Builders and users of 300 mm plasma etch chambers need a wafer lift pin assembly, fitted new and sold as a spare. Three stand upright in each chuck. They take the wafer from the robot, lower it onto the chuck and lift it off after the etch. At rest, each must also close its own hole, so that the helium behind the wafer does not leak away below.

The chamber is fixed. Heights are from a smooth, flat seat under the chuck:

- The chuck's face is at +59 mm. A 2.4 mm guide bore runs from there down to +41.
- A pocket 24 mm wide fills the space from +41 to the seat.
- An 8 mm bore leads down from the seat to a 5.3 mm guide, from −28 to −44.
- The flat, earthed lift plate rests at −75. It can push but not pull.

This is a premium part: cleanliness and repeatability come before cost. The maker is a small precision turning shop. Its lathe has no tool for grooves in an end face, and assembly is by hand.

| Target | Value |
|---|---|
| Yearly volume | 2,000 |
| Travel from rest | 25 mm |
| Tip at rest | 0.1 to 1 mm below chuck face |
| Gap to plate at rest | 1 mm or more |
| Push on tip | 0.42 N; 5 N if the wafer sticks |
| Return | follows the plate against 0.05 N of guide drag |
| Mass | 25 g at most |
| Helium leak | 0.3 sccm at most, at 20 mbar |
| Insulation, wafer end to plate end | 15 mm or more |
| Tips in a set | level within 0.2 mm |
| Finish near wafer | Ra 0.4 µm or better |
| Surroundings | 10⁻⁵ mbar; 15 to 80 °C, bake at 120 °C; He, Cl₂, HBr; O₂ plasma at the raised tip |
| Enclosed spaces | all vented |
| Service | worn sealing face renewed by hand |

## Design

**What the chamber fixes**

From the chuck's face to the resting plate is 59 + 75 = 134 mm. The tip must stay just below the face and the foot must clear the plate, so I make the assembly 132 mm long.

The loads are small. A 128 g wafer on three pins puts 0.128 × 9.81 / 3 = 0.42 N on each, and a sticking wafer puts 5 N on one. The harder demand is to close a helium hole with almost no force, because the plate cannot pull the assembly down.

**Falling shut and sealing**

| Choice | Taken | Rejected | Why it loses |
|---|---|---|---|
| Return | own weight | spring above the cap | at full lift only 3.7 mm is left above the cap, and a coil would rub and shed particles |
| Seal | flaring rubber lip | O-ring on the face | at only 0.1 N per mm, a 14.5 mm ring needs 4.6 N; the weight is 0.18 N |
| Cap | aluminium | steel | about 3,060 mm³ of steel is 24 g, which takes the assembly to about 35 g |
| Lower rod | steel, with a plastic length above it | plastic throughout | the weight falls to about 0.12 N, and plastic would rub in the guide and on the plate |
| Pin | separate, pressed in | turned in one with the cap | 99% of a 20 mm bar is cut away along the pin, and it cannot be ground through-feed |

The assembly weighs about 18.6 g, or 0.0186 × 9.81 = 0.18 N. Guide drag leaves 0.13 N to close the seal.

The lip flares outward, toward the helium, so pressure presses it onto the seat. At 20 mbar the helium adds about 0.002 N/mm² × 165 mm² = 0.33 N. The sealing edge is 14.5 mm across and stands 1.3 mm proud of the cap. The lip turns on a hinge 0.3 mm thick. I estimate that weight alone bends it about 0.1 mm, which is still to be tested.

Play in the guides tilts the assembly by at most 0.34 / 103 = 3.3 mrad. That lifts one side of the lip by 7.25 × 0.0033 = 0.024 mm, well inside the estimated bend. The lip is also the lower stop, so metal does not land on metal.

**Lengths from seat to tip and foot**

The cap is 11 mm long and the pin stands 46.5 mm out of it. With the lip free, the tip is at 1.3 + 11 + 46.5 = 58.8 mm. With the lip pressed flat it is about 0.4 mm lower.

Below the cap come 25.5 mm of sleeve and 49 mm of stem. At rest the sleeve ends above the lower guide. At full lift the stem's straight shank still reaches below it. Only steel therefore runs in that guide.

**The pin under the wafer**

The guide sets the diameter. A 2.015 mm pin leaves 0.19 mm a side in the 2.4 mm bore. Standing free from the cap, it buckles at π² × 193,000 × 0.81 / (4 × 46.5²) = about 180 N, against 5 N. The tip is flat with a 0.3 mm edge radius, so no corner meets the wafer.

The pin is one diameter from end to end, so it can be ground through-feed. It goes 4 mm into a reamed 2 mm hole. The 0.015 mm interference holds the pin and closes the hole to helium. By the elastic formula that fit exceeds the aluminium's yield, so the bore yields locally and the force at which the pin slips must be tested. To carry 5 N at a friction of 0.15, the 21 mm² of contact needs only 1.6 MPa.

**Insulating without a loose joint**

A PEEK sleeve parts the cap from the stem. From the spigot's end to the cap's face is 25.5 − 8 = 17.5 mm. PEEK's glass transition is 143 °C, 23 K above the bake.

Both of its joints bottom, so thrust does not depend on grip:

- The stem's shoulder bears on about 9 mm² of sleeve, beside a vent groove, which gives 0.6 MPa at 5 N.
- The sleeve's far end bears on the flat floor of its 5.5 mm deep seat in the cap.

In the cap, heat tightens the plastic. Round the steel spigot it does the opposite: over 100 K the fit loses about 31 × 10⁻⁶ × 2.6 × 100 = 0.008 mm of its 0.03 mm. An M2.5 thread therefore holds the stem, and a plain land centres it and locks the thread.

The stem's foot is a half ball of 2.5 mm radius, so a slightly tilted plate still pushes close to the axis.

**Letting the air out**

Each blind room would otherwise leak gas for hours.

- A 1 mm cross hole vents the sleeve's threaded socket.
- A groove across the sleeve's lower end, under the stem's shoulder, vents the chamfer at the socket's mouth. The tight land would otherwise shut in about 0.2 mm³ there. The groove is 0.35 mm deep and the chamfer 0.25 mm, so it opens the chamfer to its full depth.
- A groove over the sleeve's end and along its fit vents the room behind the pin. It opens inside the seal, so it does not bypass the lip.
- Three channels in the seal's foot vent the groove's corners to the helium side. The foot still seals on the inner wall.

**Making 2,000 a year**

One rubber mould is worth having at this number. The other pieces are cut from bar.

| Piece | Material | Process | What it asks of the shape |
|---|---|---|---|
| Pin | stainless steel 316L | ends turned, ground centreless, electropolished with the fit masked | one diameter |
| Cap | aluminium 6061-T6 | turned, groove milled, clear anodised with the fits masked | both seats cut in one holding; a groove 2.3 mm wide that a small end mill enters |
| Lip seal | FKM rubber | compression moulded, post-cured | rounded V; parting lines clear of the sealing faces |
| Sleeve | PEEK | drilled, reamed, tapped and turned from annealed rod; vents milled | 1.2 mm of wall round the socket |
| Stem | stainless steel 316L | turned from ground 5 mm bar, electropolished with the spigot masked | land, thread and shoulder in one holding |

The groove is milled because the lathe cannot cut it. Its inner wall is finished in one full circle, since the seal's foot seals there. Only bar, rod and rubber compound are bought; there are no bought components.

**Assembly order**

1. Wash and dry all pieces.
2. Press the sleeve into the cap until it meets the floor.
3. Screw the stem in up to its shoulder.
4. Hold the cap, grip the pin close to it and press the pin in to a stop at 132 mm overall; pushed at its tip, it could buckle. A room 1.5 mm long behind the pin lets this step take up the other pieces' length errors.
5. Pass the seal over stem and sleeve and push its foot into the groove by hand.

**Check against the brief**

| Target | Verdict |
|---|---|
| 2,000 a year | processes chosen for it; not costed |
| Travel 25 mm | met; 28.7 mm before the cap meets the pocket's ceiling |
| Tip at rest | 0.2 to 0.6 mm below the face as drawn, from free lip to flat lip; not yet shown with tolerances. Heat and errors in lip, seat depth, sleeve, stem and overall length must together raise the free-lip tip by no more than 0.1 mm, so their limits must be worked out before release |
| Gap to plate | met; 1.4 to 1.8 mm |
| Push of 5 N | met for buckling and bearing; the pin's grip in the cap to be tested |
| Return against 0.05 N | met; 0.18 N of weight |
| Mass | met; about 18.6 g |
| Helium leak | to be tested |
| Insulation | met; 17.5 mm from metal to metal |
| Tips level within 0.2 mm | to be tested; each is pressed to the same stop |
| Ra 0.4 µm | to be measured after electropolishing |
| Vacuum, gases, heat | bake is below PEEK's transition; outgassing, attack and loss of grip to be tested |
| Enclosed spaces vented | met; each blind room has its hole, groove or channel, and so has the chamfer at the socket's mouth |
| Seal renewed by hand | met; it slides off over the 5 mm stem |

One question is left for the buyer: the pin is bare steel in plasma, so does the process tolerate that? If not, the pin must become ceramic.

I accept two trade-offs. A bent pin has to go back to the maker to be drawn out and replaced. The seal starts to close on a very small force, so dirt or extra guide drag will show up first as a helium leak.

design.py (build123d, millimetres) builds the pieces and their assembly, and ends with product, the parts list, where each made piece names the folder of its shop programs. Its other words: bodies: what moves as one, the first standing still; joins: how the copies of a body hold; order: each copy with the way it comes from, and how far; stands: false if it is held, hung or bolted down; part_of: the larger machine; yearly: how many are made in a year; spec: the ratings, loads, sizes and flows of such a product.

FILE: design.py
"""Wafer lift pin assembly for a 300 mm plasma etch chamber.

The chamber's lift plate pushes on the stem's round foot, and the pin's tip raises the wafer.
The assembly sinks back by its weight until the seal's lip lands on its seat under the chuck.
Weight alone (0.18 N) bends the lip about 0.1; helium round it then presses it on like a suction cup, to 0.3.
Each piece is round about its own z, which points from the wafer toward the lift plate.
"""
from math import radians, tan

from build123d import *


# Pin
PIN_D = 2
PIN_FREE = 46.5
PIN_TIP_R = 0.3
PIN_IN = 4  # pressed in last, as far as gives the overall length
PIN_TIGHT = 0.015  # H7/s6 in the cap, which it also seals

# Cap
CAP_D = 20
CAP_L = 11
CAP_EDGE_R = 0.5
SEAT_DEPTH = 5.5  # the sleeve bottoms on its flat floor
GROOVE_ID = 12
GROOVE_W = 2.3
GROOVE_DEPTH = 2.5

# Lip seal, 60 Shore A: foot, hinge and lip, as on a V-ring
LIP_D = 14.5
LIP_PROUD = 1.3  # from the cap's face to the sealing edge
LIP_RIM = 0.85  # height of the lip at that edge
LIP_ANGLE = 15  # to the seat
HINGE_T = 0.3
HINGE_R = 0.25  # at the root of the V
FOOT_W, FOOT_H = 2.6, 2.2  # squeezed 12% between the groove's walls, and seals on the inner one
FOOT_VENTS = 3  # down the foot's outside and across its back

# Sleeve
ROD_D = 5  # sleeve and stem alike
SLEEVE_FREE = 25.5
SLEEVE_TIGHT = 0.03  # interference in the cap
SOCKET_DEPTH = 9  # tapped
SOCKET_PLAIN = 3  # reamed for the spigot's land
SOCKET_MOUTH = 0.25  # clears the spigot's root
PILOT_DEPTH = 11  # of the tap drill

# Stem
STEM_FREE = 49
SPIGOT_D, SPIGOT_PITCH = 2.5, 0.45  # M2.5
SPIGOT_L = 8
LAND_D, LAND_L = 2.6, 2.5  # plain root of the spigot, which centres the stem
LAND_TIGHT = 0.03  # interference in the sleeve, which locks the thread
SPIGOT_ROOT_R = 0.2

# All pieces
EDGE = 0.15  # broken edges
LEAD_L = 0.5  # lead-in of each end that is pressed in
LEAD_ANGLE = 20
DRILL_ANGLE = 118
VENT_W, VENT_DEPTH = 1, 0.35  # holes and grooves that let the air out of each blind room

PIN_L = PIN_FREE + PIN_IN
SLEEVE_L = SLEEVE_FREE + SEAT_DEPTH
BALL_R = ROD_D / 2
GROOVE_R = (GROOVE_ID + GROOVE_W) / 2
SEAL_BORE_R = GROOVE_R - FOOT_W / 2
FOOT_Z = FOOT_H / 2 - GROOVE_DEPTH
HEEL_Z = LIP_PROUD - (LIP_D / 2 - SEAL_BORE_R) * tan(radians(LIP_ANGLE))
LEAD_W = LEAD_L * tan(radians(LEAD_ANGLE))
PILOT_D = SPIGOT_D - SPIGOT_PITCH
PILOT_POINT = PILOT_D / 2 / tan(radians(DRILL_ANGLE / 2))
SOCKET_VENT_Z = VENT_W - PILOT_DEPTH
SEAT_VENT_X = ROD_D / 2 - VENT_DEPTH
SEAT_VENT_Z = VENT_DEPTH - VENT_W / 2 - SLEEVE_L
SHOULDER_VENT_Z = VENT_W / 2 - VENT_DEPTH
UP = (Align.CENTER, Align.CENTER, Align.MIN)
DOWN = (Align.CENTER, Align.CENTER, Align.MAX)


def make_pin():
    """Origin at the end that is pressed into the cap."""
    with BuildPart() as pin:
        Cylinder((PIN_D + PIN_TIGHT) / 2, PIN_L, align=DOWN)
        end = pin.faces().sort_by(Axis.Z)[-1]
        chamfer(end.edges(), LEAD_W, LEAD_L, reference=end)
        fillet(pin.edges().sort_by(Axis.Z)[0], PIN_TIP_R)
    return pin.part


def make_cap():
    """Origin on the face that carries the seal."""
    with BuildPart() as cap:
        Cylinder(CAP_D / 2, CAP_L, align=DOWN)
        fillet(cap.edges().filter_by(GeomType.CIRCLE), CAP_EDGE_R)
        # Seat of the sleeve
        CounterSinkHole(ROD_D / 2, ROD_D / 2 + EDGE, SEAT_DEPTH, 90)
        # Hole for the pin, chamfered at both ends
        with Locations((0, 0, -SEAT_DEPTH)):
            CounterSinkHole(PIN_D / 2, PIN_D / 2 + EDGE, CAP_L, 90)
        chamfer(cap.faces().sort_by(Axis.Z)[0].inner_wires().edges(), EDGE)
        # Groove of the seal
        with BuildSketch():
            Circle(GROOVE_ID / 2 + GROOVE_W)
            Circle(GROOVE_ID / 2, mode=Mode.SUBTRACT)
        extrude(amount=-GROOVE_DEPTH, mode=Mode.SUBTRACT)
        chamfer(cap.edges(Select.LAST).group_by(Axis.Z)[-1], EDGE)
    return cap.part


def make_lip_seal():
    """At its free size. Origin on the cap's face."""
    with BuildPart() as seal:
        with BuildSketch(Plane.XZ) as section:
            # Foot, hinge and lip, and the V between them rounded
            with Locations((GROOVE_R, FOOT_Z)):
                SlotOverall(FOOT_W, FOOT_H)
            with Locations((SEAL_BORE_R, FOOT_Z)):
                Rectangle(HINGE_T, HEEL_Z - FOOT_Z, align=Align.MIN)
            Polygon((SEAL_BORE_R, HEEL_Z - LIP_RIM), (LIP_D / 2, LIP_PROUD - LIP_RIM), (LIP_D / 2, LIP_PROUD), (SEAL_BORE_R, HEEL_Z), align=None)
            fillet(section.vertices().filter_by(lambda v: abs(v.X - SEAL_BORE_R - HINGE_T) < 0.01), HINGE_R)
        revolve(axis=Axis.Z)
        # Vents
        with PolarLocations(GROOVE_R, FOOT_VENTS):
            with Locations((FOOT_W - VENT_DEPTH, 0, FOOT_Z), (0, 0, FOOT_Z - FOOT_H + VENT_DEPTH)):
                Box(FOOT_W, VENT_W, FOOT_H, mode=Mode.SUBTRACT)
    return seal.part


def make_sleeve():
    """Origin at the stem's shoulder. Solid beyond the socket, it insulates the cap from the stem."""
    with BuildPart() as sleeve:
        Cylinder((ROD_D + SLEEVE_TIGHT) / 2, SLEEVE_L, align=DOWN)
        cap_end = sleeve.faces().sort_by(Axis.Z)[0]
        chamfer(cap_end.edges(), LEAD_W, LEAD_L, reference=cap_end)
        chamfer(sleeve.edges().sort_by(Axis.Z)[-1], EDGE)
        # Socket for the spigot
        CounterSinkHole(LAND_D / 2, LAND_D / 2 + SOCKET_MOUTH, SOCKET_PLAIN, 90)
        Hole(SPIGOT_D / 2, SOCKET_DEPTH)
        Hole(PILOT_D / 2, PILOT_DEPTH)
        with Locations((0, 0, -PILOT_DEPTH)):
            Cone(0, PILOT_D / 2, PILOT_POINT, align=DOWN, mode=Mode.SUBTRACT)
        # Vents: a hole into the socket, a groove from its mouth out under the stem's shoulder,
        # and a groove over the far end face to the room behind the pin
        with BuildSketch(Plane.YZ):
            with Locations((0, SOCKET_VENT_Z), (0, SHOULDER_VENT_Z), (0, SEAT_VENT_Z)):
                Circle(VENT_W / 2)
        extrude(amount=ROD_D, mode=Mode.SUBTRACT)
        # That groove runs on along the fit, and opens inside the seal
        with BuildSketch(Plane.YZ.offset(SEAT_VENT_X)):
            SlotCenterPoint((0, -SLEEVE_L), (0, -SLEEVE_FREE), VENT_W)
        extrude(amount=ROD_D, mode=Mode.SUBTRACT)
    return sleeve.part


def make_stem():
    """Origin at the shoulder that bears on the sleeve."""
    with BuildPart() as stem:
        Cylinder(ROD_D / 2, STEM_FREE - BALL_R, align=UP)
        chamfer(stem.edges().sort_by(Axis.Z)[0], EDGE)
        # Foot: a half ball, which meets the lift plate on the axis
        with Locations((0, 0, STEM_FREE - BALL_R)):
            Sphere(BALL_R, arc_size1=0, align=UP)
        # Spigot: land, then thread
        Cylinder((LAND_D + LAND_TIGHT) / 2, LAND_L, align=DOWN)
        shoulder = stem.faces().filter_by(Axis.Z).sort_by(Axis.Z)[-1]
        fillet(shoulder.inner_wires().edges(), SPIGOT_ROOT_R)
        end = stem.faces().sort_by(Axis.Z)[0]
        chamfer(end.edges(), LEAD_W, LEAD_L, reference=end)
        Cylinder(SPIGOT_D / 2, SPIGOT_L, align=DOWN)
        chamfer(stem.edges().sort_by(Axis.Z)[0], SPIGOT_PITCH)
    return stem.part


if __name__ == "__main__":
    lying = Location((0, 0, CAP_D / 2), (0, 90, 0))
    assembly = Compound(children=[
        lying * make_cap(),  # Cap-1
        lying * Pos(0, 0, PIN_IN - CAP_L) * make_pin(),  # Pin-1
        lying * make_lip_seal(),  # Lip seal-1
        lying * Pos(0, 0, SLEEVE_FREE) * make_sleeve(),  # Sleeve-1
        lying * Pos(0, 0, SLEEVE_FREE) * make_stem(),  # Stem-1
    ])

TIP = [-CAP_L - PIN_FREE, 0, CAP_D / 2]
BALL = [SLEEVE_FREE + STEM_FREE, 0, CAP_D / 2]
COPIES = ["Cap-1", "Pin-1", "Lip seal-1", "Sleeve-1", "Stem-1"]
THREAD = {"d": SPIGOT_D, "pitch": SPIGOT_PITCH, "from": [0, 0, -SOCKET_PLAIN]}

product = {
    "name": "Wafer lift pin assembly",
    "yearly": 2000,
    "part_of": "300 mm plasma etch chamber",
    "stands": False,
    "pieces": {
        "Cap": {"folder": "cap", "material": "aluminium 6061-T6", "finish": "aluminium"},  # clear anodised
        "Pin": {"folder": "pin", "material": "stainless steel 316L", "finish": "polished stainless steel"},
        "Sleeve": {"folder": "sleeve", "material": "PEEK", "finish": "#b39a7d plastic",
                   "threads": [{**THREAD, "male": False, "to": [0, 0, -SOCKET_DEPTH]}]},
        "Stem": {"folder": "stem", "material": "stainless steel 316L", "finish": "polished stainless steel",
                 "threads": [{**THREAD, "male": True, "to": [0, 0, -SPIGOT_L]}]},
        "Lip seal": {"folder": "lip_seal", "material": "rubber FKM", "finish": "black rubber"},
    },
    "bodies": {"lift pin": COPIES},  # all of it rises 25 in the chamber's guides, which are not drawn, so no joint is listed
    "joins": [
        ["Pin-1", "Cap-1", "press"],
        ["Sleeve-1", "Cap-1", "press"],
        ["Stem-1", "Sleeve-1", "press"],  # the land, which the thread draws in
        ["Lip seal-1", "Cap-1", "press"],  # by hand
    ],
    "order": [
        {"put": ["Cap-1"]},
        {"put": ["Sleeve-1"], "from": [1, 0, 0], "travel": 2 * SEAT_DEPTH},
        {"put": ["Stem-1"], "from": [1, 0, 0], "travel": 2 * SPIGOT_L},
        {"put": ["Pin-1"], "from": [-1, 0, 0], "travel": 2 * PIN_IN},
        {"put": ["Lip seal-1"], "from": [1, 0, 0], "travel": BALL[0] + 2 * GROOVE_DEPTH},
    ],
    "spec": {
        "size": [BALL[0] - TIP[0], CAP_D, CAP_D],
        "grams": 18,
        "wafer": 300,
        "mates": [  # the chamber maker's own faces and sizes
            ["Pin-1", "tip under the wafer's back", TIP, [-1, 0, 0]],
            ["Pin-1", "shank in the chuck's 2.4 guide", [-CAP_L, 0, CAP_D / 2], [-1, 0, 0]],
            ["Lip seal-1", "lip on a flat seat", [LIP_PROUD, 0, CAP_D / 2], [1, 0, 0]],
            ["Stem-1", "shank in the 5.3 lower guide", [SLEEVE_FREE, 0, CAP_D / 2], [1, 0, 0]],
            ["Stem-1", "ball foot on the lift plate", BALL, [1, 0, 0]],
        ],
        "vacuum": COPIES,
        "mbar": 1e-5,
        "bake_c": 120,
        "range_c": [15, 80],
        "wetted": COPIES,
        "meets": ["He", "Cl2", "HBr", "O2 plasma"],  # only the raised pin meets plasma, the rest helium and traces of etch gas
        "loads": [{"on": "Pin-1", "newtons": 5, "way": [1, 0, 0], "at": TIP}],  # a wafer that still sticks to the chuck
    },
}
